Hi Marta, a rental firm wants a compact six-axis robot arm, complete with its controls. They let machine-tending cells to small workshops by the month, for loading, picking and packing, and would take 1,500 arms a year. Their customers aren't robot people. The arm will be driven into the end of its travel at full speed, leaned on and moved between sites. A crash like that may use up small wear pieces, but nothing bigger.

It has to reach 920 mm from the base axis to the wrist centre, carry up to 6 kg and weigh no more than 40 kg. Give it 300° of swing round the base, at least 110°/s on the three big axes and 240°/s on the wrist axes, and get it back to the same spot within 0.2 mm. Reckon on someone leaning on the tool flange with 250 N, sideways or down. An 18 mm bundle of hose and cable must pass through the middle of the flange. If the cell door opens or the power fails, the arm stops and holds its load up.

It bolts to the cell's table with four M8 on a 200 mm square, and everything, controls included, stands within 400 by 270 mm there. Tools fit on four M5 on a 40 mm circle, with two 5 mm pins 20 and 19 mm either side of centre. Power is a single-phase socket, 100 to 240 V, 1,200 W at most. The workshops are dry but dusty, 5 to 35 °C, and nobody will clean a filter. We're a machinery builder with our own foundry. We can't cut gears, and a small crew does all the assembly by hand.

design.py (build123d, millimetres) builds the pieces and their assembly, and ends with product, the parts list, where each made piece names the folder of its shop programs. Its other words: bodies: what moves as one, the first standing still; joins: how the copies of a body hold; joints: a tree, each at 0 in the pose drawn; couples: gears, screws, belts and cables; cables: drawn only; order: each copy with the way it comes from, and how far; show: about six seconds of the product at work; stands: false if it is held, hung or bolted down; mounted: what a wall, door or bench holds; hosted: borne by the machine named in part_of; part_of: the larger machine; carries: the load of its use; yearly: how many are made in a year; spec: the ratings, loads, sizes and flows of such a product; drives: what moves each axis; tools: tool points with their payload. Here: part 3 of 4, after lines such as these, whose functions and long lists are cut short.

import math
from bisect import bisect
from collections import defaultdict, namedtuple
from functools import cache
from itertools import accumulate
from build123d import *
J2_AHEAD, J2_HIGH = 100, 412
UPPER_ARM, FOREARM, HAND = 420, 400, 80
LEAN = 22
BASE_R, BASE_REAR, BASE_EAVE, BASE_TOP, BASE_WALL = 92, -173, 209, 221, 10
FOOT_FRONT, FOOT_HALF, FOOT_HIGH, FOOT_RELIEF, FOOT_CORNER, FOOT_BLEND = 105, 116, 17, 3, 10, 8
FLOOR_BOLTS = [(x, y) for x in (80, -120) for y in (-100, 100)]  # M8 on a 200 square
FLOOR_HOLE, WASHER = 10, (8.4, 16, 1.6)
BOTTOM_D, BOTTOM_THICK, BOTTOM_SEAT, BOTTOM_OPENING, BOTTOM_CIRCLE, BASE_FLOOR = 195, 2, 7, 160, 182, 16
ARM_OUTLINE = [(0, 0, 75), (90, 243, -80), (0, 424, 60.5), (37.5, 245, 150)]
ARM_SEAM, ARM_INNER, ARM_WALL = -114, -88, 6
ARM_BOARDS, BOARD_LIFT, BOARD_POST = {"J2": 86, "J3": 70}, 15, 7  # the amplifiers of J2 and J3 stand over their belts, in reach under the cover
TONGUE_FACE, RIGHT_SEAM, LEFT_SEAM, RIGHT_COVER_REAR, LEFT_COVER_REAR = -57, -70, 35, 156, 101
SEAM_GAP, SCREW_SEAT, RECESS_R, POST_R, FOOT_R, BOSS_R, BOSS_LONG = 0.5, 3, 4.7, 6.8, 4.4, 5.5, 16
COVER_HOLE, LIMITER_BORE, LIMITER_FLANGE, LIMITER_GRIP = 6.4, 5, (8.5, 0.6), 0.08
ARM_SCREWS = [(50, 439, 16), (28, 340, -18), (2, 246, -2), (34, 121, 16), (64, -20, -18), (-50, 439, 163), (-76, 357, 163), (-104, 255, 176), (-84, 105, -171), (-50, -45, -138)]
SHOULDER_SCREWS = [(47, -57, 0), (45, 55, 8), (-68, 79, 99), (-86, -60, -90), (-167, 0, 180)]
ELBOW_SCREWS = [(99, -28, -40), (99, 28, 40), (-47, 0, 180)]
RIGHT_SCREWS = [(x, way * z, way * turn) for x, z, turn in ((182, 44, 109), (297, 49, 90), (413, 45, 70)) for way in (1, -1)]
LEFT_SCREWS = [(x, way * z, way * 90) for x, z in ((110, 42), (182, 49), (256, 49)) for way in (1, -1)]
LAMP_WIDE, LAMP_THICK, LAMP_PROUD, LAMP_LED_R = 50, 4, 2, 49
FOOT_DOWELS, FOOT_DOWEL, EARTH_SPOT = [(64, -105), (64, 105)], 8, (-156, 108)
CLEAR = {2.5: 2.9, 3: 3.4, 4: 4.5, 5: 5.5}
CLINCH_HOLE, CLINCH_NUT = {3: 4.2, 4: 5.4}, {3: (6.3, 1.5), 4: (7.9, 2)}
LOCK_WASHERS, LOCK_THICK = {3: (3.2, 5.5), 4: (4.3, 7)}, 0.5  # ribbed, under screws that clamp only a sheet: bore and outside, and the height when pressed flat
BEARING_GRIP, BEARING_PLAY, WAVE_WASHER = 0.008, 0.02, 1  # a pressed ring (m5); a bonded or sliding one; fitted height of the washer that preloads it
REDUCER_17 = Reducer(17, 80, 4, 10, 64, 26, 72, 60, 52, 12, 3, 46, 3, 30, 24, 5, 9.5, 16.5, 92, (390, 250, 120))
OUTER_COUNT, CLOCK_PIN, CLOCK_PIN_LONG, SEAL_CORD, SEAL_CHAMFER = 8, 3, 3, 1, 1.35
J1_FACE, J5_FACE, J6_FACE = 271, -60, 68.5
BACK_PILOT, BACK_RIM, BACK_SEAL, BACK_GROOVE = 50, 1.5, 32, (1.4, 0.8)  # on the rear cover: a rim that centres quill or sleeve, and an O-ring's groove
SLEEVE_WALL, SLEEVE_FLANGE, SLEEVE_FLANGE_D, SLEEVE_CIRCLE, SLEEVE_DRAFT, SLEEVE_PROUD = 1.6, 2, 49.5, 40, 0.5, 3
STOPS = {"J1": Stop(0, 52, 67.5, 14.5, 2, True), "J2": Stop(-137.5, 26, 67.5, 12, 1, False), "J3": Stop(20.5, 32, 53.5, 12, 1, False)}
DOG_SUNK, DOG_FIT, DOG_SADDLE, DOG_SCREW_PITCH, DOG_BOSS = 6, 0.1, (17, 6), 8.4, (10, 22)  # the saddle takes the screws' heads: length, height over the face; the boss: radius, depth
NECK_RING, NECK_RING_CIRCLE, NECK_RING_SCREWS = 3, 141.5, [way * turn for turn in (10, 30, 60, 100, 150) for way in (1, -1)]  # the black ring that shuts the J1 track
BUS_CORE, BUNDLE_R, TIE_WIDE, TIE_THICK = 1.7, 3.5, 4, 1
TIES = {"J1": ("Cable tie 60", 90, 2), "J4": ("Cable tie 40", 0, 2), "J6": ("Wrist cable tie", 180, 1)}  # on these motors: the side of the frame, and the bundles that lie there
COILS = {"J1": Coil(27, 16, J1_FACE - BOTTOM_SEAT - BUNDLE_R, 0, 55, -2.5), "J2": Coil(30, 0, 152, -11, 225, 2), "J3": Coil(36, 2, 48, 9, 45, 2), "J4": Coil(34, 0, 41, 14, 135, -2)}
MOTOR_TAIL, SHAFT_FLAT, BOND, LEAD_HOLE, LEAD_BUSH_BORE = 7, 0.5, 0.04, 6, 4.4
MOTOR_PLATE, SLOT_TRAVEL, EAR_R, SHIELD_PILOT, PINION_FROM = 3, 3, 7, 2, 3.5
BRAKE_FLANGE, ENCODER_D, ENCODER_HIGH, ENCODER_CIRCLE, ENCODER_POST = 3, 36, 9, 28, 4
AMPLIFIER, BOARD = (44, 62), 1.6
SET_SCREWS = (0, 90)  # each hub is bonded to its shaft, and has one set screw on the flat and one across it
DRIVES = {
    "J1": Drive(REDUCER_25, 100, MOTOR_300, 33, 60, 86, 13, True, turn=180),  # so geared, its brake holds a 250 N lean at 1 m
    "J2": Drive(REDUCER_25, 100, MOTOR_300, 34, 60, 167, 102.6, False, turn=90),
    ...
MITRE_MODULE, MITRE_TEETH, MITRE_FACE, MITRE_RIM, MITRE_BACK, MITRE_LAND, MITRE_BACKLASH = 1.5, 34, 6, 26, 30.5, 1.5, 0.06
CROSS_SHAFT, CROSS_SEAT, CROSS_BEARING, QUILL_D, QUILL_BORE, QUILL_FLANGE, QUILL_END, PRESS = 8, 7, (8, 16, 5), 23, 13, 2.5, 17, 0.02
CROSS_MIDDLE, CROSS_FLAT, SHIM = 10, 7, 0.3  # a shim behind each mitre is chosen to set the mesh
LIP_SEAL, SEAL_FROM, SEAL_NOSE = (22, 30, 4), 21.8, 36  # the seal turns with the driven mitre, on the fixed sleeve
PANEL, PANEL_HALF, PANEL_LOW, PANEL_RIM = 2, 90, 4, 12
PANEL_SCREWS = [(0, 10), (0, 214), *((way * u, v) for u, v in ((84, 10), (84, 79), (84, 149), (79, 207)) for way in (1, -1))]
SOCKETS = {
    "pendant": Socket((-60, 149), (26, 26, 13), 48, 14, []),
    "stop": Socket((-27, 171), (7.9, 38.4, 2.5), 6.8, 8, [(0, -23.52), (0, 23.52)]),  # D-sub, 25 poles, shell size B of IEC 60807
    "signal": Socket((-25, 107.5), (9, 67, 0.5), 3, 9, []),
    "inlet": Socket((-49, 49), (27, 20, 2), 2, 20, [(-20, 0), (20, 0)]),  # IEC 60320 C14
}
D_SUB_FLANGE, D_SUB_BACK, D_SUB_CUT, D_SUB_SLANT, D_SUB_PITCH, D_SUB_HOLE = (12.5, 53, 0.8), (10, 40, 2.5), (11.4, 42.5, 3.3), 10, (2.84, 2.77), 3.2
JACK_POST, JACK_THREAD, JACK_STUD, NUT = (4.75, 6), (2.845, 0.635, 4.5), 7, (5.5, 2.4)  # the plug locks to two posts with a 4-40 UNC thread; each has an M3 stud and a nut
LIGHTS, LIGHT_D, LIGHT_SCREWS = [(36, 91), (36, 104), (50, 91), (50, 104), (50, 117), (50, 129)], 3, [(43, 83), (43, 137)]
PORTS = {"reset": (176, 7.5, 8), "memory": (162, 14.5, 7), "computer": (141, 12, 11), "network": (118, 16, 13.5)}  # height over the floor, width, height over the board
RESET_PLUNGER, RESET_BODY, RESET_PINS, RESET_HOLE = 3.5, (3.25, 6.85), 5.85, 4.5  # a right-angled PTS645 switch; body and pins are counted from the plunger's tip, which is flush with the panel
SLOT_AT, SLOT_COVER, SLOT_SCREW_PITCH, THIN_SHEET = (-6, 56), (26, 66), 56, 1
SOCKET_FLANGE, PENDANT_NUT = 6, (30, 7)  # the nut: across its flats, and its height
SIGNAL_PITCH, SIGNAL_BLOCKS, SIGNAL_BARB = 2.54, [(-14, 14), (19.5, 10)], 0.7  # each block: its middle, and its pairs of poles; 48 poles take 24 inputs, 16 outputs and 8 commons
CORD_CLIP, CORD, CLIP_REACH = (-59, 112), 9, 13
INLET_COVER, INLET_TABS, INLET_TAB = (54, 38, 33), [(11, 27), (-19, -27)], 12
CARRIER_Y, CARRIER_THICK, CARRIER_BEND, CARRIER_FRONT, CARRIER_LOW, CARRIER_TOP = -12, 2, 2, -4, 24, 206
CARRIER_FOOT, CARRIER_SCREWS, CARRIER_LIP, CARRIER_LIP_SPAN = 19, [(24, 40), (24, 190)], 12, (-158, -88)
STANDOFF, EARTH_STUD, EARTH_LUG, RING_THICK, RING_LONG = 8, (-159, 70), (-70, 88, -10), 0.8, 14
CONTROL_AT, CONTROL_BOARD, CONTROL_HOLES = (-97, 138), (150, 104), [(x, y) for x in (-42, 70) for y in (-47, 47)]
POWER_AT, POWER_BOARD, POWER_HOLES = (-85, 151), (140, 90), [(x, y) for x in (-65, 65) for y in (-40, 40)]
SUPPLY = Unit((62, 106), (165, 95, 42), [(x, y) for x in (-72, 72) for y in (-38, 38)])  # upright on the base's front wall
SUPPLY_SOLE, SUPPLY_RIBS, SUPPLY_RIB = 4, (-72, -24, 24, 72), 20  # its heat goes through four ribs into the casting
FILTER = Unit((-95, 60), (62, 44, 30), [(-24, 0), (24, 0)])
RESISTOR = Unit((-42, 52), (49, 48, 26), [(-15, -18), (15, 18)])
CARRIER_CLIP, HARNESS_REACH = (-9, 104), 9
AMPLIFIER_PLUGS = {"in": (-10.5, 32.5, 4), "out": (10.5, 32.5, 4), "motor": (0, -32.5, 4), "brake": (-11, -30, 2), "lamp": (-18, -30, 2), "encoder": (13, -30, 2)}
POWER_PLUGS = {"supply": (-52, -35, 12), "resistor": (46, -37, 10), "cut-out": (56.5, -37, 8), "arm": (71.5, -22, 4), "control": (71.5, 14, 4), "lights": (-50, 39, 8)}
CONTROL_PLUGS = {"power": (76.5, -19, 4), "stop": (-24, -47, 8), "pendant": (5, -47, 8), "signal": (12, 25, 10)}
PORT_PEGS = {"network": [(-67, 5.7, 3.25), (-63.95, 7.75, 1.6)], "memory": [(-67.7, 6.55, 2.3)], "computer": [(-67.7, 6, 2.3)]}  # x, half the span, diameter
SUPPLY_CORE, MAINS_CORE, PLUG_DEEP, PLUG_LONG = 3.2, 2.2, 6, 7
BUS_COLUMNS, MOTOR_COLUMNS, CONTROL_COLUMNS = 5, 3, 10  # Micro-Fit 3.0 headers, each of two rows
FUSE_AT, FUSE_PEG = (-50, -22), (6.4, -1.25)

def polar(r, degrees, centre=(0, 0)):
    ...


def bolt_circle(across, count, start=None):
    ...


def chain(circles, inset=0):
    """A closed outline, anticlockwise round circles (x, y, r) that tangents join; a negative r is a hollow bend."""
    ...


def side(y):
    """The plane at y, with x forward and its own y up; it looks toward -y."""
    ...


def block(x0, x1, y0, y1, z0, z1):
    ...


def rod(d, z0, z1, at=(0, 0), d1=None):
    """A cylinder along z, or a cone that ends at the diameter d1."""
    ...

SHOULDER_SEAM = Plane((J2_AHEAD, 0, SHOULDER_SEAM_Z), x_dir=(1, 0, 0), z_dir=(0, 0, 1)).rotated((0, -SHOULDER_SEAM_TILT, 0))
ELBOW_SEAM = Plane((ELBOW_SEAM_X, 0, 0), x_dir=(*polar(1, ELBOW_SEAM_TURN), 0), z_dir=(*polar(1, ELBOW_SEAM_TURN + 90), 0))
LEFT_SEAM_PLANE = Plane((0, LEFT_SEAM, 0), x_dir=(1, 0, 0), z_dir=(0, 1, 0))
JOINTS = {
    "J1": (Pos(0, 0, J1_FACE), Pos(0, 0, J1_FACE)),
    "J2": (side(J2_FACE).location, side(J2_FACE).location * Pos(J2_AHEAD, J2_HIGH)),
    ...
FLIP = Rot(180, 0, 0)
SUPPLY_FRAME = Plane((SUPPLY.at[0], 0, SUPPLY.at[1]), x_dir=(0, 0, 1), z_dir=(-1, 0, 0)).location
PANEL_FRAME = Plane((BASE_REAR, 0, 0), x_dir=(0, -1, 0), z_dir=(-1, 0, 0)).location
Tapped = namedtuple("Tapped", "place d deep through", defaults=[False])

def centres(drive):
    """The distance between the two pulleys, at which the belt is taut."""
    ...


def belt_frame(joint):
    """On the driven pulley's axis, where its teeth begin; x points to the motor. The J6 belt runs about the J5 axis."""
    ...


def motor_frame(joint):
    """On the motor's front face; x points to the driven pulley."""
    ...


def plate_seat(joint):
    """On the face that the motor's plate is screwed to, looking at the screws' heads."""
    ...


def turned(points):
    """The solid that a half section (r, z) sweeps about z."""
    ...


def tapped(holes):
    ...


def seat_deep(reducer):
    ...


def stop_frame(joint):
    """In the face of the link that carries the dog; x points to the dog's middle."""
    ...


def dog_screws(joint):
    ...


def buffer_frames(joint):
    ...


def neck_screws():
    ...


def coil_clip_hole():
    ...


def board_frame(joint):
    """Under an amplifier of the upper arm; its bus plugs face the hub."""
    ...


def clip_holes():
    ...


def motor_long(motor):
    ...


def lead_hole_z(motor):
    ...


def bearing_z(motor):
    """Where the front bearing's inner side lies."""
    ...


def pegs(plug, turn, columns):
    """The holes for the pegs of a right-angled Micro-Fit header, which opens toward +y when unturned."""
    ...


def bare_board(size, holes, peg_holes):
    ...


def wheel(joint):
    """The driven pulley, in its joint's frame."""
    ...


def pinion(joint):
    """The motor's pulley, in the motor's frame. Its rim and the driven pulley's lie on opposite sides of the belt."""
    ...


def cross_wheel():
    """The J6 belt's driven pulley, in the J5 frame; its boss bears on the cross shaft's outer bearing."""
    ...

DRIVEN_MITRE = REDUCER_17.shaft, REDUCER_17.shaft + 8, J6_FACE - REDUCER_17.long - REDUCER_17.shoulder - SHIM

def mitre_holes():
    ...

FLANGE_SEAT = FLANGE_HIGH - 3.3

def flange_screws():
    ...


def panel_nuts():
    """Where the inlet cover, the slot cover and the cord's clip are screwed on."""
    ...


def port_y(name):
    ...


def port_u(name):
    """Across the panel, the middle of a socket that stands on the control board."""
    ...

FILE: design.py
def d_shape(wide, long, corner):
    """The outline of a D-sub shell; its long side lies toward +x."""
    u, v = wide / 2 - corner, long / 2 - corner
    short = v - 2 * u * math.tan(math.radians(D_SUB_SLANT))
    return Face(chain([(u, -v, corner), (u, v, corner), (-u, short, corner), (-u, -short, corner)]))


def panel_screws():
    """Where the status lights and the mains inlet are screwed on."""
    return LIGHT_SCREWS + spread(SOCKETS["inlet"].at, SOCKETS["inlet"].screws)


@cache
def make_rear_panel():
    top = BASE_TOP - 2
    with BuildPart() as panel:
        with BuildSketch() as face:
            Polygon((-PANEL_HALF, PANEL_LOW), (PANEL_HALF, PANEL_LOW), (PANEL_HALF, top - 11), (PANEL_HALF - 11, top), (11 - PANEL_HALF, top), (-PANEL_HALF, top - 11), align=None)
            fillet(face.vertices(), 3)
            with Locations(PANEL_SCREWS + CARRIER_SCREWS):
                Circle(CLEAR[4] / 2, mode=Mode.SUBTRACT)
            with Locations(panel_screws()):
                Circle(CLEAR[3] / 2, mode=Mode.SUBTRACT)
            with Locations(panel_nuts()):
                Circle(CLINCH_HOLE[3] / 2, mode=Mode.SUBTRACT)
            with Locations(LIGHTS):
                Circle(LIGHT_D / 2 + 0.2, mode=Mode.SUBTRACT)
            for s in SOCKETS.values():
                with Locations(s.at):
                    if s is SOCKETS["pendant"]:
                        Circle(s.nose[2] + 0.3, mode=Mode.SUBTRACT)
                    elif s is SOCKETS["stop"]:
                        add(d_shape(*D_SUB_CUT), mode=Mode.SUBTRACT)
                        SlotCenterToCenter(math.dist(*s.screws), D_SUB_HOLE, rotation=90, mode=Mode.SUBTRACT)
                    else:
                        RectangleRounded(s.nose[0] + 0.6, s.nose[1] + 0.6, s.nose[2] + 0.3, mode=Mode.SUBTRACT)
            for name, (v, wide, high) in PORTS.items():
                with Locations((port_u(name), v)):
                    if name == "reset":
                        Circle(RESET_HOLE / 2, mode=Mode.SUBTRACT)
                    else:
                        RectangleRounded(high + 1, wide + 1, 0.5, mode=Mode.SUBTRACT)
            with Locations(SLOT_AT):
                RectangleRounded(SLOT_COVER[0] - 8, SLOT_SCREW_PITCH - 12, 1, mode=Mode.SUBTRACT)
        extrude(amount=PANEL)
    return panel.part


@cache
def make_slot_cover():
    with BuildPart() as plate:
        with BuildSketch():
            RectangleRounded(*SLOT_COVER, 2)
            with GridLocations(0, SLOT_SCREW_PITCH, 1, 2):
                Circle(CLEAR[3] / 2, mode=Mode.SUBTRACT)
        extrude(amount=THIN_SHEET)
    return plate.part


@cache
def make_inlet_cover():
    """A bridge over the mains plug, which keeps it in; the cord leaves sideways."""
    (wide, long, high), t = INLET_COVER, THIN_SHEET
    half, toe = long / 2, abs(INLET_TABS[0][1]) + 5
    with BuildPart() as hood:
        with BuildSketch(Plane.YZ) as profile:
            Polygon((0, high - t), (half - t, high - t), (half - t, 0), (toe, 0), (toe, t), (half, t), (half, high), (0, high), align=None)
            for y, z, r in ((half - t, high - t, t), (half, t, t), (half, high, 2 * t), (half - t, 0, 2 * t)):
                fillet(profile.vertices().sort_by_distance((y, z, 0))[0], r)
            mirror(about=Plane.YZ)
        extrude(amount=wide / 2, both=True)
        for u, v in INLET_TABS:
            add(block(-wide, wide, *sorted((0, 2 * v)), -1, 2 * t) - block(u - INLET_TAB / 2, u + INLET_TAB / 2, -long, long, -1, 2 * t), mode=Mode.SUBTRACT)
        with Locations(INLET_TABS):
            Cylinder(CLEAR[3] / 2, 4 * t, mode=Mode.SUBTRACT)
    return hood.part


@cache
def make_bottom_cover():
    with BuildPart() as plate:
        with BuildSketch():
            Circle(BOTTOM_D / 2)
            with PolarLocations(BOTTOM_CIRCLE / 2, 6):
                Circle(CLEAR[3] / 2, mode=Mode.SUBTRACT)
        extrude(amount=BOTTOM_THICK)
    return plate.part


def spread(at, spots):
    return [(at[0] + x, at[1] + y) for x, y in spots]


def carrier_holes():
    """Place and diameter of the holes in the carrier's flat."""
    return [*((at, 4.2) for at in spread(CONTROL_AT, CONTROL_HOLES) + spread(POWER_AT, POWER_HOLES)), *((at, CLEAR[4]) for unit in (FILTER, RESISTOR) for at in spread(unit.at, unit.holes)),
            (EARTH_STUD, CLINCH_HOLE[4]), (CARRIER_CLIP, CLINCH_HOLE[3])]


def flap(leg):
    """The section of a right-angled flap of the carrier: it leaves the flat along +x and rises to leg."""
    t, r = CARRIER_THICK, CARRIER_BEND
    with BuildSketch() as profile:
        Polygon((-1, 0), (r + t, 0), (r + t, leg), (r, leg), (r, t), (-1, t), align=None)
        fillet(profile.vertices().sort_by_distance((r, t, 0))[0], r)
        fillet(profile.vertices().sort_by_distance((r + t, 0, 0))[0], r + t)
    return profile.sketch

@cache
def make_carrier():
    """The upright plate of the controller: a foot for the rear panel, and a lip that slides between the base's ribs."""
    bend = CARRIER_THICK + CARRIER_BEND
    rear, top = BASE_REAR + bend, CARRIER_TOP - bend
    with BuildPart() as carrier:
        with BuildSketch():
            Polygon((rear, CARRIER_LOW), (CARRIER_FRONT, CARRIER_LOW), (CARRIER_FRONT, top), (rear, top), align=None)
            for at, d in carrier_holes():
                with Locations(at):
                    Circle(d / 2, mode=Mode.SUBTRACT)
        extrude(amount=CARRIER_THICK)
        extrude(Plane((rear, CARRIER_LOW, 0), x_dir=(-1, 0, 0), z_dir=(0, 1, 0)) * flap(CARRIER_FOOT), top - CARRIER_LOW, dir=(0, 1, 0))
        extrude(Plane((CARRIER_LIP_SPAN[0], top, CARRIER_THICK), x_dir=(0, 1, 0), z_dir=(-1, 0, 0)) * flap(CARRIER_LIP), CARRIER_LIP_SPAN[1] - CARRIER_LIP_SPAN[0], dir=(1, 0, 0))
        add([Pos(BASE_REAR, v, u + CARRIER_Y) * Rot(0, 90, 0) * rod(CLINCH_HOLE[4], -1, 3) for u, v in CARRIER_SCREWS], mode=Mode.SUBTRACT)
    return carrier.part


@cache
def make_control_board():
    return bare_board(CONTROL_BOARD, CONTROL_HOLES, pegs(CONTROL_PLUGS["power"], 270, CONTROL_COLUMNS) + [((x, port_y(name) + way * half), d) for name, some in PORT_PEGS.items() for x, half, d in some for way in (1, -1)])


@cache
def make_power_board():
    return bare_board(POWER_BOARD, POWER_HOLES, pegs(POWER_PLUGS["arm"], 270, BUS_COLUMNS) + pegs(POWER_PLUGS["control"], 270, CONTROL_COLUMNS) + [(*spread(FUSE_AT, [FUSE_PEG]), 2.4)])


def unit_holes(unit):
    return [Tapped(Pos(x, y) * FLIP, 4, 8, True) for x, y in unit.holes]


@cache
def make_supply():
    """Its sole is bedded in heat-conducting filler on the base's ribs. The terminals are at its lower end, over the base's bottom opening."""
    long, wide, high = SUPPLY.size
    with BuildPart() as supply:
        add(block(-long / 2, long / 2, -wide / 2, wide / 2, 0, SUPPLY_SOLE + high))
        with Locations([(math.copysign(long / 2, x), math.copysign(wide / 2, y), SUPPLY_SOLE + high) for x, y in SUPPLY.holes]):
            Box(34, 32, 2 * high, mode=Mode.SUBTRACT)
        with Locations((0, 0, SUPPLY_SOLE + high)), GridLocations(0, 10, 1, 8):
            Box(long - 40, 5, 12, mode=Mode.SUBTRACT)
        add([rod(CLEAR[4], 0, SUPPLY_SOLE, at) for at in SUPPLY.holes], mode=Mode.SUBTRACT)
    return supply.part


def canned(unit):
    with BuildPart() as can:
        with BuildSketch():
            RectangleRounded(*unit.size[:2], 3)
        extrude(amount=unit.size[2])
        chamfer(can.edges().group_by(Axis.Z)[-1], 1.5)
        add(tapped(unit_holes(unit)), mode=Mode.SUBTRACT)
    return can.part


def make_mains_filter():
    return canned(FILTER)


def make_braking_resistor():
    return canned(RESISTOR)


def socket_holes(spots):
    return [Tapped(Pos(u, v), 3, SOCKET_FLANGE, True) for u, v in spots]


@cache
def make_inlet_socket():
    """Its nose stands through the panel, and its flange takes two screws."""
    s = SOCKETS["inlet"]
    (wide, high, corner), front = s.nose, PANEL + s.proud
    with BuildPart() as socket:
        with BuildSketch(Plane.XY.offset(-s.deep)):
            RectangleRounded(wide, high, corner)
        extrude(amount=s.deep + front)
        with BuildSketch():
            RectangleRounded(math.dist(*s.screws) + 7, high + 3, 3)
        extrude(amount=-SOCKET_FLANGE)
        with BuildSketch(Plane.XY.offset(front)):
            RectangleRounded(wide - 3, high - 4, 2)
        extrude(amount=-5, mode=Mode.SUBTRACT)
        add(tapped(socket_holes(s.screws)), mode=Mode.SUBTRACT)
    return socket.part


@cache
def make_stop_socket():
    """Its flange lies on the panel's outside, under the two jack posts."""
    s, (rows, pitch) = SOCKETS["stop"], D_SUB_PITCH
    with BuildPart() as socket:
        with BuildSketch(Plane.XY.offset(PANEL)):
            RectangleRounded(*D_SUB_FLANGE[:2], 1)
            with Locations(s.screws):
                Circle(D_SUB_HOLE / 2, mode=Mode.SUBTRACT)
        extrude(amount=D_SUB_FLANGE[2])
        extrude(Pos(0, 0, PANEL) * d_shape(*D_SUB_BACK), PANEL + s.deep, dir=(0, 0, -1))
        extrude(Pos(0, 0, PANEL) * d_shape(*s.nose), s.proud, dir=(0, 0, 1))
        for u, poles in ((rows / 2, 13), (-rows / 2, 12)):
            with Locations((u, 0, PANEL + s.proud)), GridLocations(0, pitch, 1, poles):
                Hole(0.55, 5)
    return socket.part


@cache
def make_pendant_socket():
    """A round socket with its bypass plug; a nut draws its collar against the panel."""
    s = SOCKETS["pendant"]
    d, seam = s.nose[0], PANEL + PENDANT_NUT[1] + 1
    with BuildPart() as socket:
        add([rod(d, -s.deep, PANEL + s.proud), rod(d + 5, -3, 0)])
        add(rod(d + 1, seam, seam + 1) - rod(d - 2, seam, seam + 1), mode=Mode.SUBTRACT)
    return socket.part


@cache
def make_pendant_nut():
    with BuildPart() as nut:
        with BuildSketch():
            RegularPolygon(PENDANT_NUT[0] / 2, 6, major_radius=False, rotation=90)
            Circle(SOCKETS["pendant"].nose[2], mode=Mode.SUBTRACT)
        extrude(amount=PENDANT_NUT[1])
    return nut.part


@cache
def make_signal_socket():
    """Two blocks of spring terminals in one body. It snaps into the panel by its thin side walls, up to a ledge at each end."""
    s = SOCKETS["signal"]
    (wide, high, corner), front = s.nose, PANEL + s.proud
    with BuildPart() as socket:
        with BuildSketch(Plane.XY.offset(-s.deep)):
            RectangleRounded(wide, high, corner)
        extrude(amount=s.deep + front)
        add(block(-2.5, 2.5, -high / 2 - 1.5, high / 2 + 1.5, -2, 0))
        with BuildSketch(Plane.XZ):
            Polygon((-wide / 2 - SIGNAL_BARB, PANEL + 0.05), (wide / 2 + SIGNAL_BARB, PANEL + 0.05), (wide / 2, front - 0.5), (-wide / 2, front - 0.5), align=None)
        extrude(amount=5, both=True)
        with Locations((0, 0, front)):
            with GridLocations(wide - 2.8, 0, 2, 1):
                Box(0.8, high, 2 * (front + s.deep - 2), mode=Mode.SUBTRACT)
            for middle, pairs in SIGNAL_BLOCKS:
                with Locations((0, middle)), GridLocations(SIGNAL_PITCH, SIGNAL_PITCH, 2, pairs):
                    Box(1.6, 1.6, 10, mode=Mode.SUBTRACT)
    return socket.part


@cache
def make_status_lights():
    (u, low), (_, high) = LIGHT_SCREWS
    with BuildPart() as lights:
        add([block(u - 11, u + 11, low - 4, high + 4, -SOCKET_FLANGE, 0), *(rod(LIGHT_D, 0, PANEL + 1, at) for at in LIGHTS)])
        add(tapped(socket_holes(LIGHT_SCREWS)), mode=Mode.SUBTRACT)
    return lights.part


@cache
def make_port(name):
    """A socket at the control board's edge; its mouth is at x = 0 and it stands on z = 0."""
    _, wide, high = PORTS[name]
    with BuildPart() as port:
        add(block(0, 17, -wide / 2, wide / 2, 0, high))
        add(block(0, 9, 1 - wide / 2, wide / 2 - 1, 1, high - 1), mode=Mode.SUBTRACT)
    return port.part


@cache
def make_reset_port():
    """It stands like the sockets beside it; only its plunger reaches into the panel."""
    _, wide, high = PORTS["reset"]
    with BuildPart() as button:
        add(block(*RESET_BODY, -wide / 2, wide / 2, 0, high / 2 + 3.1))
        with BuildSketch(Plane.YZ), Locations((0, high / 2)):
            Circle(RESET_PLUNGER / 2)
        extrude(amount=RESET_BODY[0])
    return button.part


# ======================================================================== standard parts

def hexagon_socket(across, top, deep):
    return Solid.extrude(Face(Wire.make_polygon([(x, y, top) for x, y in bolt_circle(2 * across / math.sqrt(3), 6)])), (0, 0, -deep))


def shank(d, long, top=0):
    tip = min(0.12 * d, 0.6)
    return [(0, -long), (d / 2 - tip, -long), (d / 2, tip - long), (d / 2, top)]


@cache
def make_screw(kind, d, long):
    """ISO 4762 cap, ISO 7380 button, ISO 10642 countersunk and ISO 4026 set screws."""
    cap = {2.5: 4.5, 3: 5.5, 4: 7, 5: 8.5, 8: 13}[d] / 2
    outline, key, top = {
        "Cap": (shank(d, long) + [(cap, 0), (cap, 0.9 * d), (0.9 * cap, d), (0, d)], {2.5: 2, 3: 2.5, 4: 3, 5: 4, 8: 6}[d], d),
        "Button": (shank(d, long) + [(0.95 * d, 0), (0.95 * d, 0.08 * d), (0.86 * d, 0.22 * d), (0.42 * d, 0.55 * d), (0, 0.55 * d)], d / 2 + 0.5, 0.55 * d),
        "Countersunk": (shank(d, long, -0.62 * d) + [(1.12 * d, 0), (0, 0)], 2, 0),
        "Set": (shank(d, long) + [(0, 0)], d / 2, 0),
    }[kind]
    with BuildPart() as screw:
        add(turned(outline))
        add(hexagon_socket(key, top, (0.55 if kind == "Cap" else 0.38) * d), mode=Mode.SUBTRACT)
    return screw.part


def make_anchor_bolt():
    # it is drawn down to the table's face only
    return make_screw("Cap", 8, FOOT_HIGH + WASHER[2])


def ring(bore, outside, z0, z1):
    with BuildPart() as part:
        add(rod(outside, z0, z1))
        Hole(bore / 2)
    return part.part


@cache
def make_bearing_ring(sizes, outer):
    """The balls are drawn as a ridge of the outer ring, which runs in the inner ring's track."""
    bore, outside, wide = sizes
    between, seat, deep = bore / 2 + 0.16 * (outside - bore) + 0.05 * outer, (outside if outer else bore) / 2, wide / 10
    track = [(between, 0), (between, wide / 2 - deep), (between - deep, wide / 2), (between, wide / 2 + deep), (between, wide)]
    return turned([(seat, 0), *track, (seat, wide)])


@cache
def make_o_ring(bore):
    with BuildPart() as seal:
        Torus((bore + SEAL_CORD) / 2, SEAL_CORD / 2)
    return seal.part


@cache
def make_washer():
    return ring(*WASHER[:2], 0, WASHER[2])


@cache
def make_lock_washer(d):
    # It is drawn pressed flat, without its ribs
    return ring(*LOCK_WASHERS[d], 0, LOCK_THICK)


@cache
def make_shim(bore, outside):
    return ring(bore + 0.1, outside, 0, SHIM)


@cache
def make_nut():
    with BuildPart() as nut:
        with BuildSketch():
            RegularPolygon(NUT[0] / 2, 6, major_radius=False)
            Circle(1.5, mode=Mode.SUBTRACT)
        extrude(amount=NUT[1])
    return nut.part


@cache
def make_jack_post():
    with BuildPart() as post:
        with BuildSketch():
            RegularPolygon(JACK_POST[0] / 2, 6, major_radius=False)
        extrude(amount=JACK_POST[1])
        add(turned([*shank(3, JACK_STUD), (0, 0)]))
        with Locations((0, 0, JACK_POST[1])):
            Hole(JACK_THREAD[0] / 2, JACK_THREAD[2])
    return post.part


@cache
def make_lip_seal():
    """Its lip faces the grease at z = 0, and is drawn into the sleeve by the 0.2 that it stretches."""
    bore, outside, wide = (LIP_SEAL[0] / 2 - 0.2, LIP_SEAL[1] / 2, LIP_SEAL[2])
    return turned([(bore, 1), (bore + 0.6, 0.2), (bore + 1.6, 0.2), (bore + 1.6, wide - 1.2), (outside - 1.2, wide - 1.2), (outside - 1.2, 0), (outside, 0), (outside, wide), (bore + 0.8, wide)])


@cache
def make_standoff():
    return ring(3, 4.2, 0, STANDOFF + CARRIER_THICK)


@cache
def make_clinch_nut(d):
    with BuildPart() as nut:
        add([rod(CLINCH_NUT[d][0], 0, CLINCH_NUT[d][1]), rod(CLINCH_HOLE[d], -0.9, 0)])
        Hole(d / 2)
    return nut.part


@cache
def make_wave_washer(sizes):
    # It is drawn as the flat ring that it fills when fitted; free, its three waves stand 2.2 high
    return ring(math.ceil(0.76 * sizes[1]), sizes[1] - 0.4, 0, WAVE_WASHER)


def tied_spots(joint):
    """Where the bundles lie on the side of a motor's frame."""
    count = TIES[joint][2]
    return [(DRIVES[joint].motor.square / 2 + BUNDLE_R, (2 * k + 1 - count) * BUNDLE_R) for k in range(count)]


@cache
def make_cable_tie(joint):
    """It holds the harness to a motor's frame, so that neither pull nor twist reaches the plugs."""
    motor = DRIVES[joint].motor
    half = motor.square / 2 - motor.corner
    circles = [*((*spot, BUNDLE_R) for spot in tied_spots(joint)), *((x * half, y * half, motor.corner) for x, y in ((1, 1), (-1, 1), (-1, -1), (1, -1)))]
    with BuildPart() as tie:
        with BuildSketch():
            add(Face(chain(circles, -TIE_THICK), [chain(circles)]))
            with Locations((0, motor.square / 2 + 2.5)):
                Rectangle(5, 4)
        extrude(amount=TIE_WIDE / 2, both=True)
    return tie.part


@cache
def make_ring_terminal():
    with BuildPart() as terminal:
        add([rod(8, 0, RING_THICK), block(0, RING_LONG, -2, 2, 0, RING_THICK), block(RING_LONG - 7, RING_LONG, -2, 2, 0, 4)])
        Hole(4.3 / 2)
    return terminal.part


def p_clip(bore, reach, wide):
    """Its loop lies along x, on the -y side of its screw."""
    with BuildPart() as clip:
        with BuildSketch(Plane.YZ):
            with Locations((-reach, bore / 2 + THIN_SHEET)):
                Circle(bore / 2 + THIN_SHEET)
            Polygon((-reach, 0), (wide / 2, 0), (wide / 2, THIN_SHEET), (-reach, THIN_SHEET), align=None)
            with Locations((-reach, bore / 2 + THIN_SHEET)):
                Circle(bore / 2, mode=Mode.SUBTRACT)
        extrude(amount=wide / 2, both=True)
        Hole(CLEAR[3] / 2)
    return clip.part


@cache
def make_cord_clip():
    """It takes the pull of the mains cord."""
    return p_clip(CORD, CLIP_REACH, 10)


@cache
def make_harness_clip():
    return p_clip(2 * BUNDLE_R, HARNESS_REACH, 8)


@cache
def make_lamp():
    with BuildPart() as lamp:
        add([rod(3, 1, 5.2), block(-1.5, 1.5, -0.25, 0.25, -4, 0)])
        fillet(lamp.edges().sort_by(Axis.Z)[-1], 1.4)
        add(rod(3.8, 0, 1))
    return lamp.part


# ======================================================================== where each copy stands, and the order in which it comes

ARM_PLACE = Pos(J2_AHEAD, 0, J2_HIGH) * Rot(0, -LEAN, 0)
ELBOW_PLACE = ARM_PLACE * Pos(0, 0, UPPER_ARM) * Rot(0, LEAN, 0)
WRIST_PLACE = ELBOW_PLACE * Pos(FOREARM, 0, 0)
LINKS = {"base": Location(), "shoulder": Location(), "arm": ARM_PLACE, "elbow": ELBOW_PLACE, "forearm": ELBOW_PLACE, "wrist": WRIST_PLACE, "flange": WRIST_PLACE}
# For each joint: the link on the reducer's inner ring, the link on its outer ring, and the link that carries the motor
SIDES = {"J1": ("shoulder", "base", "shoulder"), "J2": ("arm", "shoulder", "arm"), "J3": ("arm", "elbow", "arm"),
         "J4": ("elbow", "forearm", "elbow"), "J5": ("forearm", "wrist", "forearm"), "J6": ("flange", "wrist", "forearm")}
BEARING_NAMES = {(10, 26, 8): "6000", (8, 16, 5): "688"}
places, bodies, joins, named = defaultdict(list), defaultdict(list, base=[]), [], {}


def fit(piece, body, place, role=None):
    """Adds a copy of a piece to a body, and gives its name."""
    places[piece].append(place)
    named[role] = f"{piece}-{len(places[piece])}"
    bodies[body].append(named[role])
    return named[role]


def way_of(frame, sign=1):
    return [round(sign * v, 6) for v in frame.z_axis.direction]


def put(copies, frame, sign=1, travel=300):
    """A step in which the copies come along the frame's z."""
    return {"put": [copies] if isinstance(copies, str) else copies, "from": way_of(frame, sign), "travel": travel}


def screwed(kind, d, long, body, frame, spots, z):
    return put([fit(f"{kind} screw M{d}x{long}", body, frame * Pos(x, y, z)) for x, y in spots], frame)


def locked(kind, d, long, body, frame, spots, z):
    """Screws that clamp less than their diameter stretch too little to stay tight; each gets a lock washer."""
    return [put([fit(f"Lock washer M{d}", body, frame * Pos(x, y, z)) for x, y in spots], frame), screwed(kind, d, long, body, frame, spots, z + LOCK_THICK)]


def hub_fitted(hub, shaft, body, frame, bore, d, z, sign=1):
    """A pulley or gear goes on with retaining compound, and its set screws are drawn up."""
    joins.append([hub, shaft, "glue"])
    seats = [frame * Rot(0, 0, turn) * Pos(bore / 2 - (0 if turn else SHAFT_FLAT) + d + 1, 0, z) * Rot(0, 90, 0) for turn in SET_SCREWS]
    return [put(hub, frame, sign), *(screwed("Set", d, d + 1, body, seat, [(0, 0)], 0) for seat in seats)]


def bearing(sizes, fixed, turning, place, shaft, housing, sign, held):
    """Its inner ring is pressed on against a shoulder; its outer ring is bonded, or left to slide."""
    name = BEARING_NAMES[sizes]
    rings = [fit(f"Bearing {name} outer", fixed, place), fit(f"Bearing {name} inner", turning, place)]
    joins.extend([[rings[1], shaft, "press"], *([[rings[0], housing, held]] if held else [])])
    return put(rings, place, sign)


def encoder_top(joint):
    """On the encoder's posts; the motor's leads leave toward -y."""
    motor = DRIVES[joint].motor
    return LINKS[SIDES[joint][2]] * motor_frame(joint) * Pos(0, 0, -motor_long(motor)) * FLIP * Pos(0, 0, motor.brake + ENCODER_HIGH + ENCODER_POST) * Rot(0, 0, DRIVES[joint].turn)


def amplifier_place(joint):
    return ARM_PLACE * board_frame(joint) if joint in ARM_BOARDS else encoder_top(joint)


def amplifier(joint):
    link, at = SIDES[joint][2], amplifier_place(joint)
    return [put(fit("Amplifier board", link, at), at), screwed("Button", 3, 8, link, at, bolt_circle(ENCODER_CIRCLE, 2, 0), BOARD)]


def motor_unit(joint):
    """The steps that build a motor with its plate, brake, encoder and pulley on the bench."""
    link, rotor, m, p = SIDES[joint][2], f"{joint} rotor", DRIVES[joint].motor, pinion(joint)
    front = LINKS[link] * motor_frame(joint)
    rear, middle, corners = front * Pos(0, 0, -motor_long(m)) * FLIP, front * Pos(0, 0, -motor_long(m) / 2), bolt_circle(m.circle, 4)
    back, tie, turn = rear * Pos(0, 0, m.brake), m.shield + 10 if m.screw == 4 else 16, Rot(0, 0, DRIVES[joint].turn)
    tube = front * Pos(0, 0, -m.shield) * turn.inverse()
    outlet = tube * Pos(0, m.square / 2, lead_hole_z(m)) * Rot(-90, 0, 0)
    frame, bush, shaft = fit(f"Motor frame {m.watts}", link, tube, f"{joint} frame"), fit("Lead bush", link, outlet), fit(f"Motor shaft {m.watts}", rotor, front)
    active = [fit(f"Stator {m.watts}", link, middle, f"{joint} stator"), fit(f"Rotor {m.watts}", rotor, middle, f"{joint} rotor")]
    brake = [fit(f"Brake {m.square}", link, rear * turn), fit(f"Brake disc {m.square}", rotor, rear)]
    encoder = [fit("Encoder", link, back * turn), fit("Encoder disc", rotor, back)]
    joins.extend([[bush, frame, "glue"], [active[0], frame, "glue"], [active[1], shaft, "glue"], [brake[1], shaft, "glue"], [encoder[1], shaft, "glue"]])
    steps = [{"put": [frame]}, put(active, rear), put(bush, outlet), put(shaft, front)]
    shields, seat = [fit(f"End shield {m.square}", link, end) for end in (front, rear)], rear * Pos(0, 0, bearing_z(m) - WAVE_WASHER)
    steps += [bearing(m.bearing, link, rotor, front * Pos(0, 0, bearing_z(m)), shaft, shields[0], 1, "glue"), put(shields[0], front), bearing(m.bearing, link, rotor, seat, shaft, shields[1], 1, None),
              put(fit(f"Wave washer {BEARING_NAMES[m.bearing]}", link, seat * Pos(0, 0, m.bearing[2])), rear), put(shields[1], rear)]
    return steps + [put(fit(f"Motor plate {m.square}", link, front), front), screwed("Cap", m.screw, tie, link, front, corners, MOTOR_PLATE),
                    put(brake, rear), screwed("Cap", m.screw, tie, link, rear, corners, BRAKE_FLANGE),
                    put(encoder, rear), screwed("Cap", 2.5, 12, link, back * turn, bolt_circle(ENCODER_CIRCLE, 2), ENCODER_HIGH),
                    *hub_fitted(fit(f"Pinion {p.count}", rotor, front, f"{joint} pinion"), shaft, rotor, front, p.bore, p.screw, p.screw_z)]


def motor_fitted(joint):
    """The motor unit goes into its link. A facing motor's pinion enters the belt, which already lies on the wheel; over the others the belt is slipped while the motor
    is still loose. Its screws come last, with the belt drawn taut. Only J1 brings its amplifier with it; the others get theirs once they are in."""
    link, drive, early = SIDES[joint][2], DRIVES[joint], joint == "J1"
    seat = LINKS[link] * plate_seat(joint)
    unit, motor = {"group": f"{joint} motor", "steps": motor_unit(joint) + (amplifier(joint) if early else [])}, put(f"@{joint} motor", seat)
    belt = {"put": [fit(f"{joint} belt", link, LINKS[link] * belt_frame(joint))], "in_place": "wound"}
    return [unit, *([belt, motor] if drive.facing else [motor, belt]), *locked("Cap", 4, 10, link, seat, drive.motor.slots, MOTOR_PLATE),
            *([] if early else amplifier(joint)), *([tied(joint)] if joint in TIES else [])]


def joint_frames(joint):
    return [LINKS[link] * frame for link, frame in zip(SIDES[joint], JOINTS[joint])]


CROSS_FRAME = joint_frames("J5")[1]
DRIVING_PLACE = WRIST_PLACE * Plane.XZ.location
DRIVEN_PLACE = WRIST_PLACE * Plane.YZ.location * Rot(0, 0, 180 + 180 / MITRE_TEETH)


def cross_drive():
    """The quill is centred and sealed on the back of the J5 reducer. The J6 shaft gets its inner bearing, shim and gear on the press, and slides into it."""
    back, wide = CROSS_FRAME * Pos(0, 0, -REDUCER_17.long), CROSS_BEARING[2]
    quill, shaft, gear = fit("Quill", "wrist", back), fit("Cross shaft", "cross shaft", CROSS_FRAME), fit("Driving mitre", "cross shaft", DRIVING_PLACE)
    joins.append([gear, shaft, "press"])
    pressed = [{"put": [shaft]}, bearing(CROSS_BEARING, "wrist", "cross shaft", back * Pos(0, 0, -QUILL_FLANGE), shaft, quill, -1, "glue"),
               put(fit("Shim 7", "cross shaft", back * Pos(0, 0, -QUILL_FLANGE - SHIM)), back, -1), put(gear, back, -1)]
    return [put(fit(f"O-ring {BACK_SEAL}", "wrist", back * Pos(0, 0, BACK_GROOVE[1] / 2)), back, -1),
            put(quill, back, -1), screwed("Countersunk", 3, 6, "wrist", back * FLIP, bolt_circle(SLEEVE_CIRCLE, 2), QUILL_FLANGE),
            {"group": "cross shaft", "steps": pressed}, put("@cross shaft", back, -1),
            put(fit("Wave washer 688", "wrist", CROSS_FRAME * Pos(0, 0, QUILL_END - wide - WAVE_WASHER)), CROSS_FRAME),
            bearing(CROSS_BEARING, "wrist", "cross shaft", CROSS_FRAME * Pos(0, 0, QUILL_END - wide), shaft, quill, 1, None)]


def cross_wheel_fitted():
    """It goes on after the J5 belt, which lies behind it."""
    p = cross_wheel()
    return hub_fitted(fit("Cross wheel", "cross shaft", CROSS_FRAME, "J6 wheel"), "Cross shaft-1", "cross shaft", CROSS_FRAME, p.bore, p.screw, p.screw_z)


def sleeved(joint, back):
    """The cable sleeve; the harness and its plugs pass through it freely."""
    housing, mouth = SIDES[joint][1], back * FLIP
    return [put(fit("Long sleeve" if DRIVES[joint].reducer.size > 17 else "Short sleeve", housing, back), mouth), screwed("Button", 3, 6, housing, mouth, bolt_circle(SLEEVE_CIRCLE, 2), SLEEVE_FLANGE)]


def reducer_fitted(joint):
    """A reducer gets its pulley or gear and its sleeve on the bench, and is bolted by its outer ring."""
    (inner, outer), (carrier, housing, _), r, spinning = joint_frames(joint), SIDES[joint], DRIVES[joint].reducer, f"{joint} input"
    shaft = DRIVEN_PLACE * Pos(0, 0, J6_FACE - r.long) * FLIP if joint == "J6" else inner
    back = outer * Pos(0, 0, -r.long)
    steps = [{"put": [fit(f"Reducer {r.size} outer", housing, outer, f"{joint} outer"), fit(f"Reducer {r.size} inner", carrier, inner, f"{joint} inner"),
                      fit(f"Wave generator {r.size}", spinning, shaft, f"{joint} input")]},
             put(fit(f"O-ring {r.body}", housing, outer * Pos(0, 0, -seat_deep(r) - SEAL_CORD / 2)), outer, -1)]
    if joint == "J6":
        shim, gear, seal = (fit(piece, spinning, DRIVEN_PLACE * Pos(0, 0, z)) for piece, z in (("Shim 30", DRIVEN_MITRE[2]), ("Driven mitre", 0), ("Lip seal", SEAL_FROM)))
        joins.append([seal, gear, "press"])
        steps += [put(shim, outer, -1), *hub_fitted(gear, named["J6 input"], spinning, DRIVEN_PLACE, r.shaft, 3, mitre_holes()[0].place.position.Z, -1), put(seal, outer, -1)]
    else:
        p = wheel(joint)
        steps += hub_fitted(fit(f"Wheel {p.count}", spinning, inner, f"{joint} wheel"), named[f"{joint} input"], spinning, inner, p.bore, p.screw, p.screw_z)
        steps += cross_drive() if joint == "J5" else sleeved(joint, back)
    return [{"group": f"{joint} reducer", "steps": steps}, put(f"@{joint} reducer", outer),
            screwed("Cap", r.screw, 20 if r.size > 17 else 16, housing, outer, bolt_circle(r.outer_circle, OUTER_COUNT), -r.gap)]


def ring_screwed(joint):
    r = DRIVES[joint].reducer
    return screwed("Cap", r.screw, 20 if r.size > 17 else 12, SIDES[joint][0], joint_frames(joint)[0], bolt_circle(r.inner_circle, r.inner_count), r.wall)


def buffered(joint, link, casting):
    """The buffers are tacked into their track with adhesive."""
    steps = []
    for frame in buffer_frames(joint):
        steps.append(put(fit("Stop buffer", link, LINKS[link] * frame, "buffer"), LINKS[link] * frame))
        joins.append([named["buffer"], casting, "glue"])
    return steps


def dog_fitted(joint):
    link = SIDES[joint][1]
    at = LINKS[link] * stop_frame(joint)
    if STOPS[joint].slides:
        return [*buffered(joint, link, "Base-1"), put(fit("Sliding dog", link, at), at), put(fit("Neck ring", link, at), at), screwed("Countersunk", 3, 10, link, at, neck_screws(), NECK_RING)]
    return [put(fit(f"{link.title()} dog", link, at), at), screwed("Cap", 4, 20, link, at, dog_screws(joint), DOG_SADDLE[1])]


def covered(piece, link, seam, screws):
    """A cover gets its limiters on the press."""
    at, spots = LINKS[link] * seam.location, [s[:2] for s in screws]
    shell, limiters = fit(piece, link, at), [fit("Limiter", link, at * Pos(*spot)) for spot in spots]
    joins.extend([limiter, shell, "press"] for limiter in limiters)
    return [{"group": piece.lower(), "steps": [{"put": [shell]}, put(limiters, at)]}, put(f"@{piece.lower()}", at), screwed("Cap", 4, 10, link, at, spots, SCREW_SEAT + LIMITER_FLANGE[1])]


def clipped(link, at):
    return [put(fit("Harness clip", link, at), at), screwed("Button", 3, 6, link, at, [(0, 0)], THIN_SHEET)]


def tie_place(joint):
    return LINKS[SIDES[joint][2]] * motor_frame(joint) * Pos(0, 0, -motor_long(DRIVES[joint].motor) / 2) * Rot(0, 0, TIES[joint][1])


def tied(joint):
    """A tie goes round the motor's frame and the harness, once that is plugged in."""
    strap = fit(TIES[joint][0], SIDES[joint][2], tie_place(joint))
    joins.append([strap, named[f"{joint} frame"], "tie"])
    return {"put": [strap], "in_place": "tied"}


def earthed(at):
    return [put(fit("Ring terminal", "base", at), at), screwed("Button", 4, 8, "base", at, [(0, 0)], RING_THICK)]


def controller():
    """The carrier with filter, resistor and boards, on the rear panel."""
    right = side(CARRIER_Y).location
    left = right * FLIP
    mirrored = lambda spots: [(x, -y) for x, y in spots]
    carrier = fit("Carrier", "base", right)
    inserts = [[fit("Standoff", "base", right * Pos(x, y)) for x, y in spread(POWER_AT, POWER_HOLES)],
               [fit("Standoff", "base", left * Pos(x, -y, -CARRIER_THICK)) for x, y in spread(CONTROL_AT, CONTROL_HOLES)],
               [fit("Clinch nut M4", "base", PANEL_FRAME * Pos(u, v, -CARRIER_THICK) * FLIP) for u, v in CARRIER_SCREWS], [fit("Clinch nut M4", "base", right * Pos(*EARTH_STUD, CARRIER_THICK))],
               [fit("Clinch nut M3", "base", right * Pos(*CARRIER_CLIP) * FLIP)]]
    joins.extend([insert, carrier, "press"] for some in inserts for insert in some)
    steps = [{"put": [carrier]}, put(inserts[2], PANEL_FRAME, -1), put(inserts[0] + inserts[4], left), put(inserts[1] + inserts[3], right), *earthed(EARTH_FRAMES[0])]
    steps += [put(fit("Mains filter", "base", right * Pos(*FILTER.at) * FLIP), left), *locked("Button", 4, 8, "base", right, spread(FILTER.at, FILTER.holes), CARRIER_THICK),
              put(fit("Braking resistor", "base", right * Pos(*RESISTOR.at, CARRIER_THICK)), right), *locked("Button", 4, 8, "base", left, mirrored(spread(RESISTOR.at, RESISTOR.holes)), 0),
              *clipped("base", CLIP_FRAMES[0])]
    board = fit("Control board", "base", CONTROL_PLACE)
    ports = [fit(f"{name.title()} port", "base", CONTROL_PLACE * Pos(BASE_REAR - PANEL - CONTROL_AT[0], port_y(name), BOARD)) for name in PORTS]
    joins.extend([port, board, "solder"] for port in ports)
    steps += [put(fit("Power board", "base", POWER_PLACE), right), screwed("Button", 3, 6, "base", POWER_PLACE, POWER_HOLES, BOARD),
              {"group": "control board", "steps": [{"put": [board]}, put(ports, left)]}, put("@control board", left), screwed("Button", 3, 6, "base", CONTROL_PLACE, CONTROL_HOLES, BOARD)]
    sheet, nuts = fit("Rear panel", "base", PANEL_FRAME), [fit("Clinch nut M3", "base", PANEL_FRAME * Pos(*at) * FLIP) for at in panel_nuts()]
    joins.extend([*([nut, sheet, "press"] for nut in nuts), ["Signal socket-1", sheet, "snap"]])
    sockets, posts = {name: fit(f"{name.title()} socket", "base", PANEL_FRAME * Pos(*s.at)) for name, s in SOCKETS.items()}, spread(SOCKETS["stop"].at, SOCKETS["stop"].screws)
    panel = [{"put": [sheet]}, put(nuts, PANEL_FRAME, -1), put(sockets.pop("stop"), PANEL_FRAME),
             put([fit("Jack post", "base", PANEL_FRAME * Pos(*at, PANEL + D_SUB_FLANGE[2])) for at in posts], PANEL_FRAME),
             put([fit("Nut M3", "base", PANEL_FRAME * Pos(*at) * FLIP) for at in posts], PANEL_FRAME, -1),
             put([*sockets.values(), fit("Status lights", "base", PANEL_FRAME)], PANEL_FRAME, -1),
             put(fit("Pendant nut", "base", PANEL_FRAME * Pos(*SOCKETS["pendant"].at, PANEL)), PANEL_FRAME),
             screwed("Button", 3, 8, "base", PANEL_FRAME, panel_screws(), PANEL),
             put([fit("Slot cover", "base", PANEL_FRAME * Pos(*SLOT_AT, PANEL)), fit("Inlet cover", "base", PANEL_FRAME * Pos(*SOCKETS["inlet"].at, PANEL)),
                  fit("Cord clip", "base", PANEL_FRAME * Pos(*CORD_CLIP, PANEL))], PANEL_FRAME),
             *locked("Button", 3, 6, "base", PANEL_FRAME, panel_nuts(), PANEL + THIN_SHEET)]
    return steps + [{"group": "rear panel", "steps": panel}, put("@rear panel", PANEL_FRAME), *locked("Button", 4, 8, "base", PANEL_FRAME, CARRIER_SCREWS, PANEL)]


def lamp():
    at = ARM_PLACE * side(ARM_SEAM).location * Pos(*ARM_OUTLINE[2][:2]) * Rot(0, 180, 0)
    lens, led = fit("Lamp lens", "arm", at), fit("Lamp", "arm", at * Pos(0, LAMP_LED_R, LAMP_THICK + 1) * FLIP)
    joins.extend([[lens, "Upper arm-1", "glue"], [led, lens, "glue"]])
    return [{"group": "lamp", "steps": [{"put": [lens]}, put(led, at)]}, put("@lamp", at, -1)]


CONTROL_PLACE = side(CARRIER_Y).location * Pos(*CONTROL_AT, -STANDOFF) * FLIP
POWER_PLACE = side(CARRIER_Y).location * Pos(*POWER_AT, CARRIER_THICK + STANDOFF)
EARTH_FRAMES = side(CARRIER_Y).location * Pos(*EARTH_STUD) * FLIP, PANEL_FRAME * Pos(*EARTH_LUG)
CLIP_FRAMES = [side(CARRIER_Y).location * Pos(*CARRIER_CLIP, CARRIER_THICK) * Rot(0, 0, 90), *(ARM_PLACE * hole.place for hole in clip_holes()), coil_clip_hole().place]
FLOOR, TOOL_PLACE, BOTTOM_PLACE = Location(), WRIST_PLACE * Plane.YZ.location, Pos(0, 0, BOTTOM_SEAT) * FLIP

# The harness comes with its coils heat-set; it is threaded, plugged in and tied joint by joint, before each cover goes on.
# The last clip or tie at each joint is closed with that joint in the middle of its range and the cores untwisted.
# The screws of reducers, motors, pulleys and stops are set with thread-locking adhesive;
# those that clamp only a sheet stretch too little to stay tight, and have a ribbed lock washer.
# It would crack the covers' plastic: their screws go in dry, at 1.5 N m, which the limiters bear.
order = [
    {"put": [fit("Base", "base", FLOOR)]}, *dog_fitted("J1"), *reducer_fitted("J1"),
    put(fit("Shoulder", "shoulder", FLOOR), FLOOR), ring_screwed("J1"), *motor_fitted("J1"),
    *dog_fitted("J2"), *reducer_fitted("J2"), *covered("Shoulder cover", "shoulder", SHOULDER_SEAM, SHOULDER_SCREWS),
    {"group": "upper arm", "steps": [{"put": [fit("Upper arm", "arm", ARM_PLACE)]}, *buffered("J2", "arm", "Upper arm-1"), *buffered("J3", "arm", "Upper arm-1")]},
    put("@upper arm", joint_frames("J2")[0]), ring_screwed("J2"), *motor_fitted("J2"),
    {"group": "elbow", "steps": [
        {"put": [fit("Elbow", "elbow", ELBOW_PLACE)]},
        {"group": "forearm", "steps": [
            {"put": [fit("Forearm", "forearm", ELBOW_PLACE)]}, *reducer_fitted("J4"),
            {"group": "wrist", "steps": [
                {"put": [fit("Wrist", "wrist", WRIST_PLACE)]}, *reducer_fitted("J6"), put(fit("Flange sleeve", "wrist", TOOL_PLACE), TOOL_PLACE), *reducer_fitted("J5"),
                put(fit("Tool flange", "flange", TOOL_PLACE * Pos(0, 0, J6_FACE)), TOOL_PLACE), screwed("Cap", 3, 16, "flange", TOOL_PLACE, flange_screws(), J6_FACE + FLANGE_SEAT)]},
            put("@wrist", CROSS_FRAME, -1), ring_screwed("J5"), *motor_fitted("J5"), *cross_wheel_fitted(), *motor_fitted("J6"),
            *covered("Right cover", "forearm", side(RIGHT_SEAM), RIGHT_SCREWS), *covered("Left cover", "forearm", LEFT_SEAM_PLANE, LEFT_SCREWS)]},
        put("@forearm", joint_frames("J4")[0], -1), ring_screwed("J4"), *motor_fitted("J4"), *dog_fitted("J3"), *reducer_fitted("J3"), *covered("Elbow cover", "elbow", ELBOW_SEAM, ELBOW_SCREWS)]},
    put("@elbow", joint_frames("J3")[0], -1), ring_screwed("J3"), *motor_fitted("J3"),
    *(step for at in CLIP_FRAMES[1:-1] for step in clipped("arm", at)),
    put(fit("Supply", "base", SUPPLY_FRAME), SUPPLY_FRAME), screwed("Cap", 4, 12, "base", SUPPLY_FRAME, SUPPLY.holes, SUPPLY_SOLE), *clipped("base", CLIP_FRAMES[-1]),
    *earthed(EARTH_FRAMES[1]), {"group": "controller", "steps": controller()}, put("@controller", PANEL_FRAME), *locked("Button", 4, 8, "base", PANEL_FRAME, PANEL_SCREWS, PANEL),
    put(fit("Bottom cover", "base", BOTTOM_PLACE), BOTTOM_PLACE), *locked("Button", 3, 6, "base", BOTTOM_PLACE, bolt_circle(BOTTOM_CIRCLE, 6, 0), BOTTOM_THICK),
    *lamp(), *covered("Arm cover", "arm", side(ARM_SEAM), ARM_SCREWS),
    screwed("Button", 4, 8, "base", FLOOR, [EARTH_SPOT], FOOT_HIGH),
    put([fit("Washer", "base", Pos(*at, FOOT_HIGH)) for at in FLOOR_BOLTS], FLOOR),
    put([fit("Anchor bolt", "base", Pos(*at, FOOT_HIGH + WASHER[2])) for at in FLOOR_BOLTS], FLOOR),
]
joins.append(["Flange sleeve-1", "Wrist-1", "glue"])

# ======================================================================== wiring

def run(link, *corners, frame=None):
    return [(link, ((LINKS[link] if frame is None else frame) * Pos(*corner)).position) for corner in corners]


def over_belt(joint, *corners):
    """In the upper arm: along a belt from its hub, across it, and above it."""
    return run("arm", *corners, frame=ARM_PLACE * belt_frame(joint))


def leaving(link, frame, plug, way, straight):
    """The first straight of a lead, from the contacts in its plug outward."""
    mouth, deep = Vector(plug) + (0, 0, BOARD), PLUG_DEEP if plug[2] > 2 else 1
    return run(link, *(mouth + Vector(way) * s for s in (-deep, straight)), frame=frame)


def at_amplifier(joint, plug, straight=PLUG_LONG + 9):
    """The cores stay straight until they have left the mating plug."""
    return leaving(SIDES[joint][2], amplifier_place(joint), AMPLIFIER_PLUGS[plug], (0, math.copysign(1, AMPLIFIER_PLUGS[plug][1]), 0), straight)


def at_tie(joint, k, start, end):
    """Along the motor's frame, under its tie; the lengths count from the tie toward the pulley."""
    return run(SIDES[joint][2], *((*tied_spots(joint)[k], z) for z in (start, end)), frame=tie_place(joint))


def at_clip(k, start, end):
    return run("arm" if k > 0 else "base", *((x, -HARNESS_REACH, BUNDLE_R + THIN_SHEET) for x in (start, end)), frame=CLIP_FRAMES[k])


def at_terminal(k, straight):
    return run("base", *((RING_LONG + s, 0, 2) for s in (-1, straight)), frame=EARTH_FRAMES[k])


def at_supply(y, straight):
    long, _, high = SUPPLY.size
    return run("base", *((10 - long / 2, y, SUPPLY_SOLE + high + s) for s in (0, straight)), frame=SUPPLY_FRAME)


def at_board(plug, straight, control=False):
    spot = (CONTROL_PLUGS if control else POWER_PLUGS)[plug]
    return leaving("base", CONTROL_PLACE if control else POWER_PLACE, spot, (1, 0, 0) if plug in ("arm", "control", "power") else (0, 0, 1), straight)


def coil_corner(joint, k, bend):
    """The corner of a coil after k quarter turns, with the radius of its bend."""
    c = COILS[joint]
    spot = polar((c.r + c.spread * k / 4) * math.sqrt(2), c.start + math.copysign(90, c.turns) * k)
    return *run(SIDES[joint][1], (*spot, -c.behind - c.pitch * k / 4), frame=joint_frames(joint)[1])[0], bend


def coil(joint):
    """Loose turns about a joint's axis, which wind up and unwind like a clock's spring; each corner has the coil's radius."""
    c = COILS[joint]
    return [coil_corner(joint, k, c.r + c.spread * k / 4 - 1) for k in range(round(4 * abs(c.turns)))]


def off_axis(joint):
    """Two bends that lead from a joint's axis into its coil."""
    c = COILS[joint]
    bend = 0.4 * (c.r - c.spread / 4)
    return [(*run(SIDES[joint][1], (0, 0, c.pitch / 4 - c.behind), frame=joint_frames(joint)[1])[0], bend), coil_corner(joint, -1, bend)]


def bent(corners, least):
    """Link, place and direction along straights that meet in arcs."""
    ways = [(b[1] - a[1]).normalized() for a, b in zip(corners, corners[1:])]
    points = [(*corners[0], ways[0])]
    for (link, corner, *own), before, after in zip(corners[1:], ways, ways[1:]):
        radius, half = max([least, *own]), math.radians(before.get_angle(after) / 2)
        back, arc = radius * math.tan(half), [(link, corner, after)]
        if back > 0.3:
            arc = [(link, corner - before * back, before), (link, corner + (after - before).normalized() * radius * (1 / math.cos(half) - 1), (before + after).normalized()), (link, corner + after * back, after)]
        points += [point for point in arc if (point[1] - points[-1][1]).length > 0.3]
    return points + [(*corners[-1], ways[-1])]


def lead(d, colours, corners, spots=None):
    """One cable, or several cores that lie side by side round the same way."""
    colours = colours.split()
    spots = spots or bolt_circle((d + 0.1) / math.sin(math.pi / len(colours)) if colours[1:] else 0, len(colours), 0)
    points, cores = bent(corners, 3.2 * d + max(math.hypot(*spot) for spot in spots)), [[] for _ in colours]
    across, last = Plane((0, 0, 0), z_dir=points[0][2]).x_dir, points[0][2]
    for link, at, way in points:
        across, last = across - (last + way) * across.dot(way) / (1 + last.dot(way)), way
        for core, (u, v) in zip(cores, spots):
            core.append([link, list(at + across * u + way.cross(across) * v), list(way)])
    return [{"d": d, "finish": f"{colour} plastic", "through": core} for colour, core in zip(colours, cores)]


def bus(*corners):
    """Three cores each for BUS and 0 V, one each for AUX and SAFE, and in their middle the pair of the serial link."""
    return lead(BUS_CORE, "red red red black black black orange yellow blue white", corners, bolt_circle(2 * BUNDLE_R - BUS_CORE - 0.1, 8) + bolt_circle(BUS_CORE, 2))


def motor_leads(joint):
    """From the windings (two cores a phase), the brake and the encoder to the motor's own amplifier."""
    link, m = SIDES[joint][2], DRIVES[joint].motor
    brake, near = -ENCODER_HIGH - ENCODER_POST, m.square / 2 + (8 if m.watts > 100 else 14)
    starts = {"motor": (0, 3.5 - m.stator / 2, brake - m.brake - m.shield - m.frame - lead_hole_z(m)),
              "brake": (-11, -math.sqrt((m.square / 2 - 2) ** 2 - 11 ** 2), brake - m.brake / 2), "encoder": (4, 0.5 - ENCODER_D / 2, brake + 3)}
    leads = []
    for (plug, (x, y, z)), (d, colours, straight) in zip(starts.items(), ((1.3, "red red white white black black", PLUG_LONG + 6.5), (1, "yellow yellow", 6), (2, "blue", 9))):
        mouth = -AMPLIFIER_PLUGS[plug][1]
        out = near if plug == "motor" or joint in ARM_BOARDS else mouth + straight
        straight = centres(DRIVES[joint]) - near - ARM_BOARDS[joint] - mouth if joint in ARM_BOARDS else straight
        leads += lead(d, colours, run(link, (x, y, z), (x, -out, z), frame=encoder_top(joint)) + at_amplifier(joint, plug, straight)[::-1])
    return leads


# Mains, 100 to 240 V, 1.2 kVA at peak: inlet, fused filter, supply, by 1.5 mm2 cores. Carrier and base each have an earth core and a screw of their own.
# The supply gives 48 V and up to 21 A by two 2.5 mm2 cores. A working cycle draws about 250 W, of which it loses 25 into the base. The power board makes four rails of it:
#   BUS, 48 V behind a 15 A fuse and both stop relays, precharged through 47 ohm. It feeds only the bridges, by three cores and three contacts a pole: 2 A each in
#     a working cycle, 5 at the fuse's rating and 7 for half a second. Above 53.6 V the chopper feeds the 2.7 ohm resistor, 1060 W; its thermal switch opens the relays.
#   SAFE, 48 V behind a 1.5 A fuse and the second contacts of both relays. It feeds gate drivers, brakes (three of 7 W and three of 5 W, a 0.5 A fuse each) and lamp.
#   AUX, 48 V behind a 1 A fuse, ahead of the relays. It feeds the amplifiers' processors and the encoders, which stay awake in a stop.
#   24 V, 1 A, ahead of the relays: relay coils, stop circuit, pendant, and the control board's 5 V and 3.3 V.
# The harness runs from amplifier to amplifier: J1, J2, J3, J4, J6, J5.
# Two hard-wired channels (stop socket and pendant) feed the relays' coils, whose mirror contacts are read. Each runs through both stop buttons and one pole of the
#   pendant's mode key, and then through the door switch alone (AUTO) or the enabling switch alone (TEACH).
# A stop is of category 1: capacitors hold the relays for 0.43 s at least, the drives brake the arm in 0.34 s at most and hold it while the brakes close (20 ms, their coils
#   clamped at 33 V), and then the relays cut BUS and SAFE. If the processor fails, they fall by themselves within 2 s, and nothing leads from BUS back to SAFE.
# While a release button on the stop socket is held, a third relay feeds SAFE alone: the brake that is chosen at the pendant opens, and the motors stay without power.
# Each amplifier drives its motor by two cores and two contacts a phase (6.8 A for J1 and J2, 4.5 for J3, 2.3 beyond; for half a second up to 11, 8 and 3.4 A,
#   which is the reducer's peak torque) and its brake by the yellow pair, and reads its 5 V encoder by the blue cable. That of J3 also lights the lamp.
#   The status lights hang on the control board through the power board. There is no fan.
# The leads end in keyed plugs on the boards and in crimped terminals on the mains side; of these only the earth rings are drawn
cables = [
    *lead(MAINS_CORE, "brown blue", run("base", (-153, 49, 44), (-142, 49, 44), (-140, 8, 54), (-126, 8, 54))),
    *lead(MAINS_CORE, "green", run("base", (-153, 44, 56), (-148, 44, 56), (-141, 29, 63)) + at_terminal(0, 7)[::-1]),
    *lead(MAINS_CORE, "green", run("base", (-153, 54, 56), (-40, 54, 56), (-40, 40, 88), (-150, 40, 88)) + at_terminal(1, 16)[::-1]),
    # The supply's leads and the harness are long enough for the controller to be drawn out while it is connected.
    *lead(MAINS_CORE, "brown blue", run("base", (-64, 10, 60), (-48, 10, 60), (-22, 36, 60), (-22, 62, 80), (-22, 62, 150), (0, 62, 150), (0, 62, 34)) + at_supply(22, 16)[::-1]),
    *lead(SUPPLY_CORE, "red black", at_supply(-22, 20) + run("base", (-4, -56, 34), (-50, -58, 34), (-50, -60, 88), (-90, -60, 88), (-90, -58, 32), (-137, -54, 32)) + at_board("supply", 16)[::-1]),
    *lead(2.4, "white white", run("base", (-44, -27, 76), (-44, -27, 88), (-39, -47, 92)) + at_board("resistor", 14)[::-1]),
    *lead(1.3, "grey grey", run("base", (-28, -27, 76), (-28, -27, 88), (-28.5, -43, 92)) + at_board("cut-out", 12)[::-1]),
    *lead(4.6, "grey", at_board("control", PLUG_LONG + 15) + at_board("power", PLUG_LONG + 22, True)[::-1]),
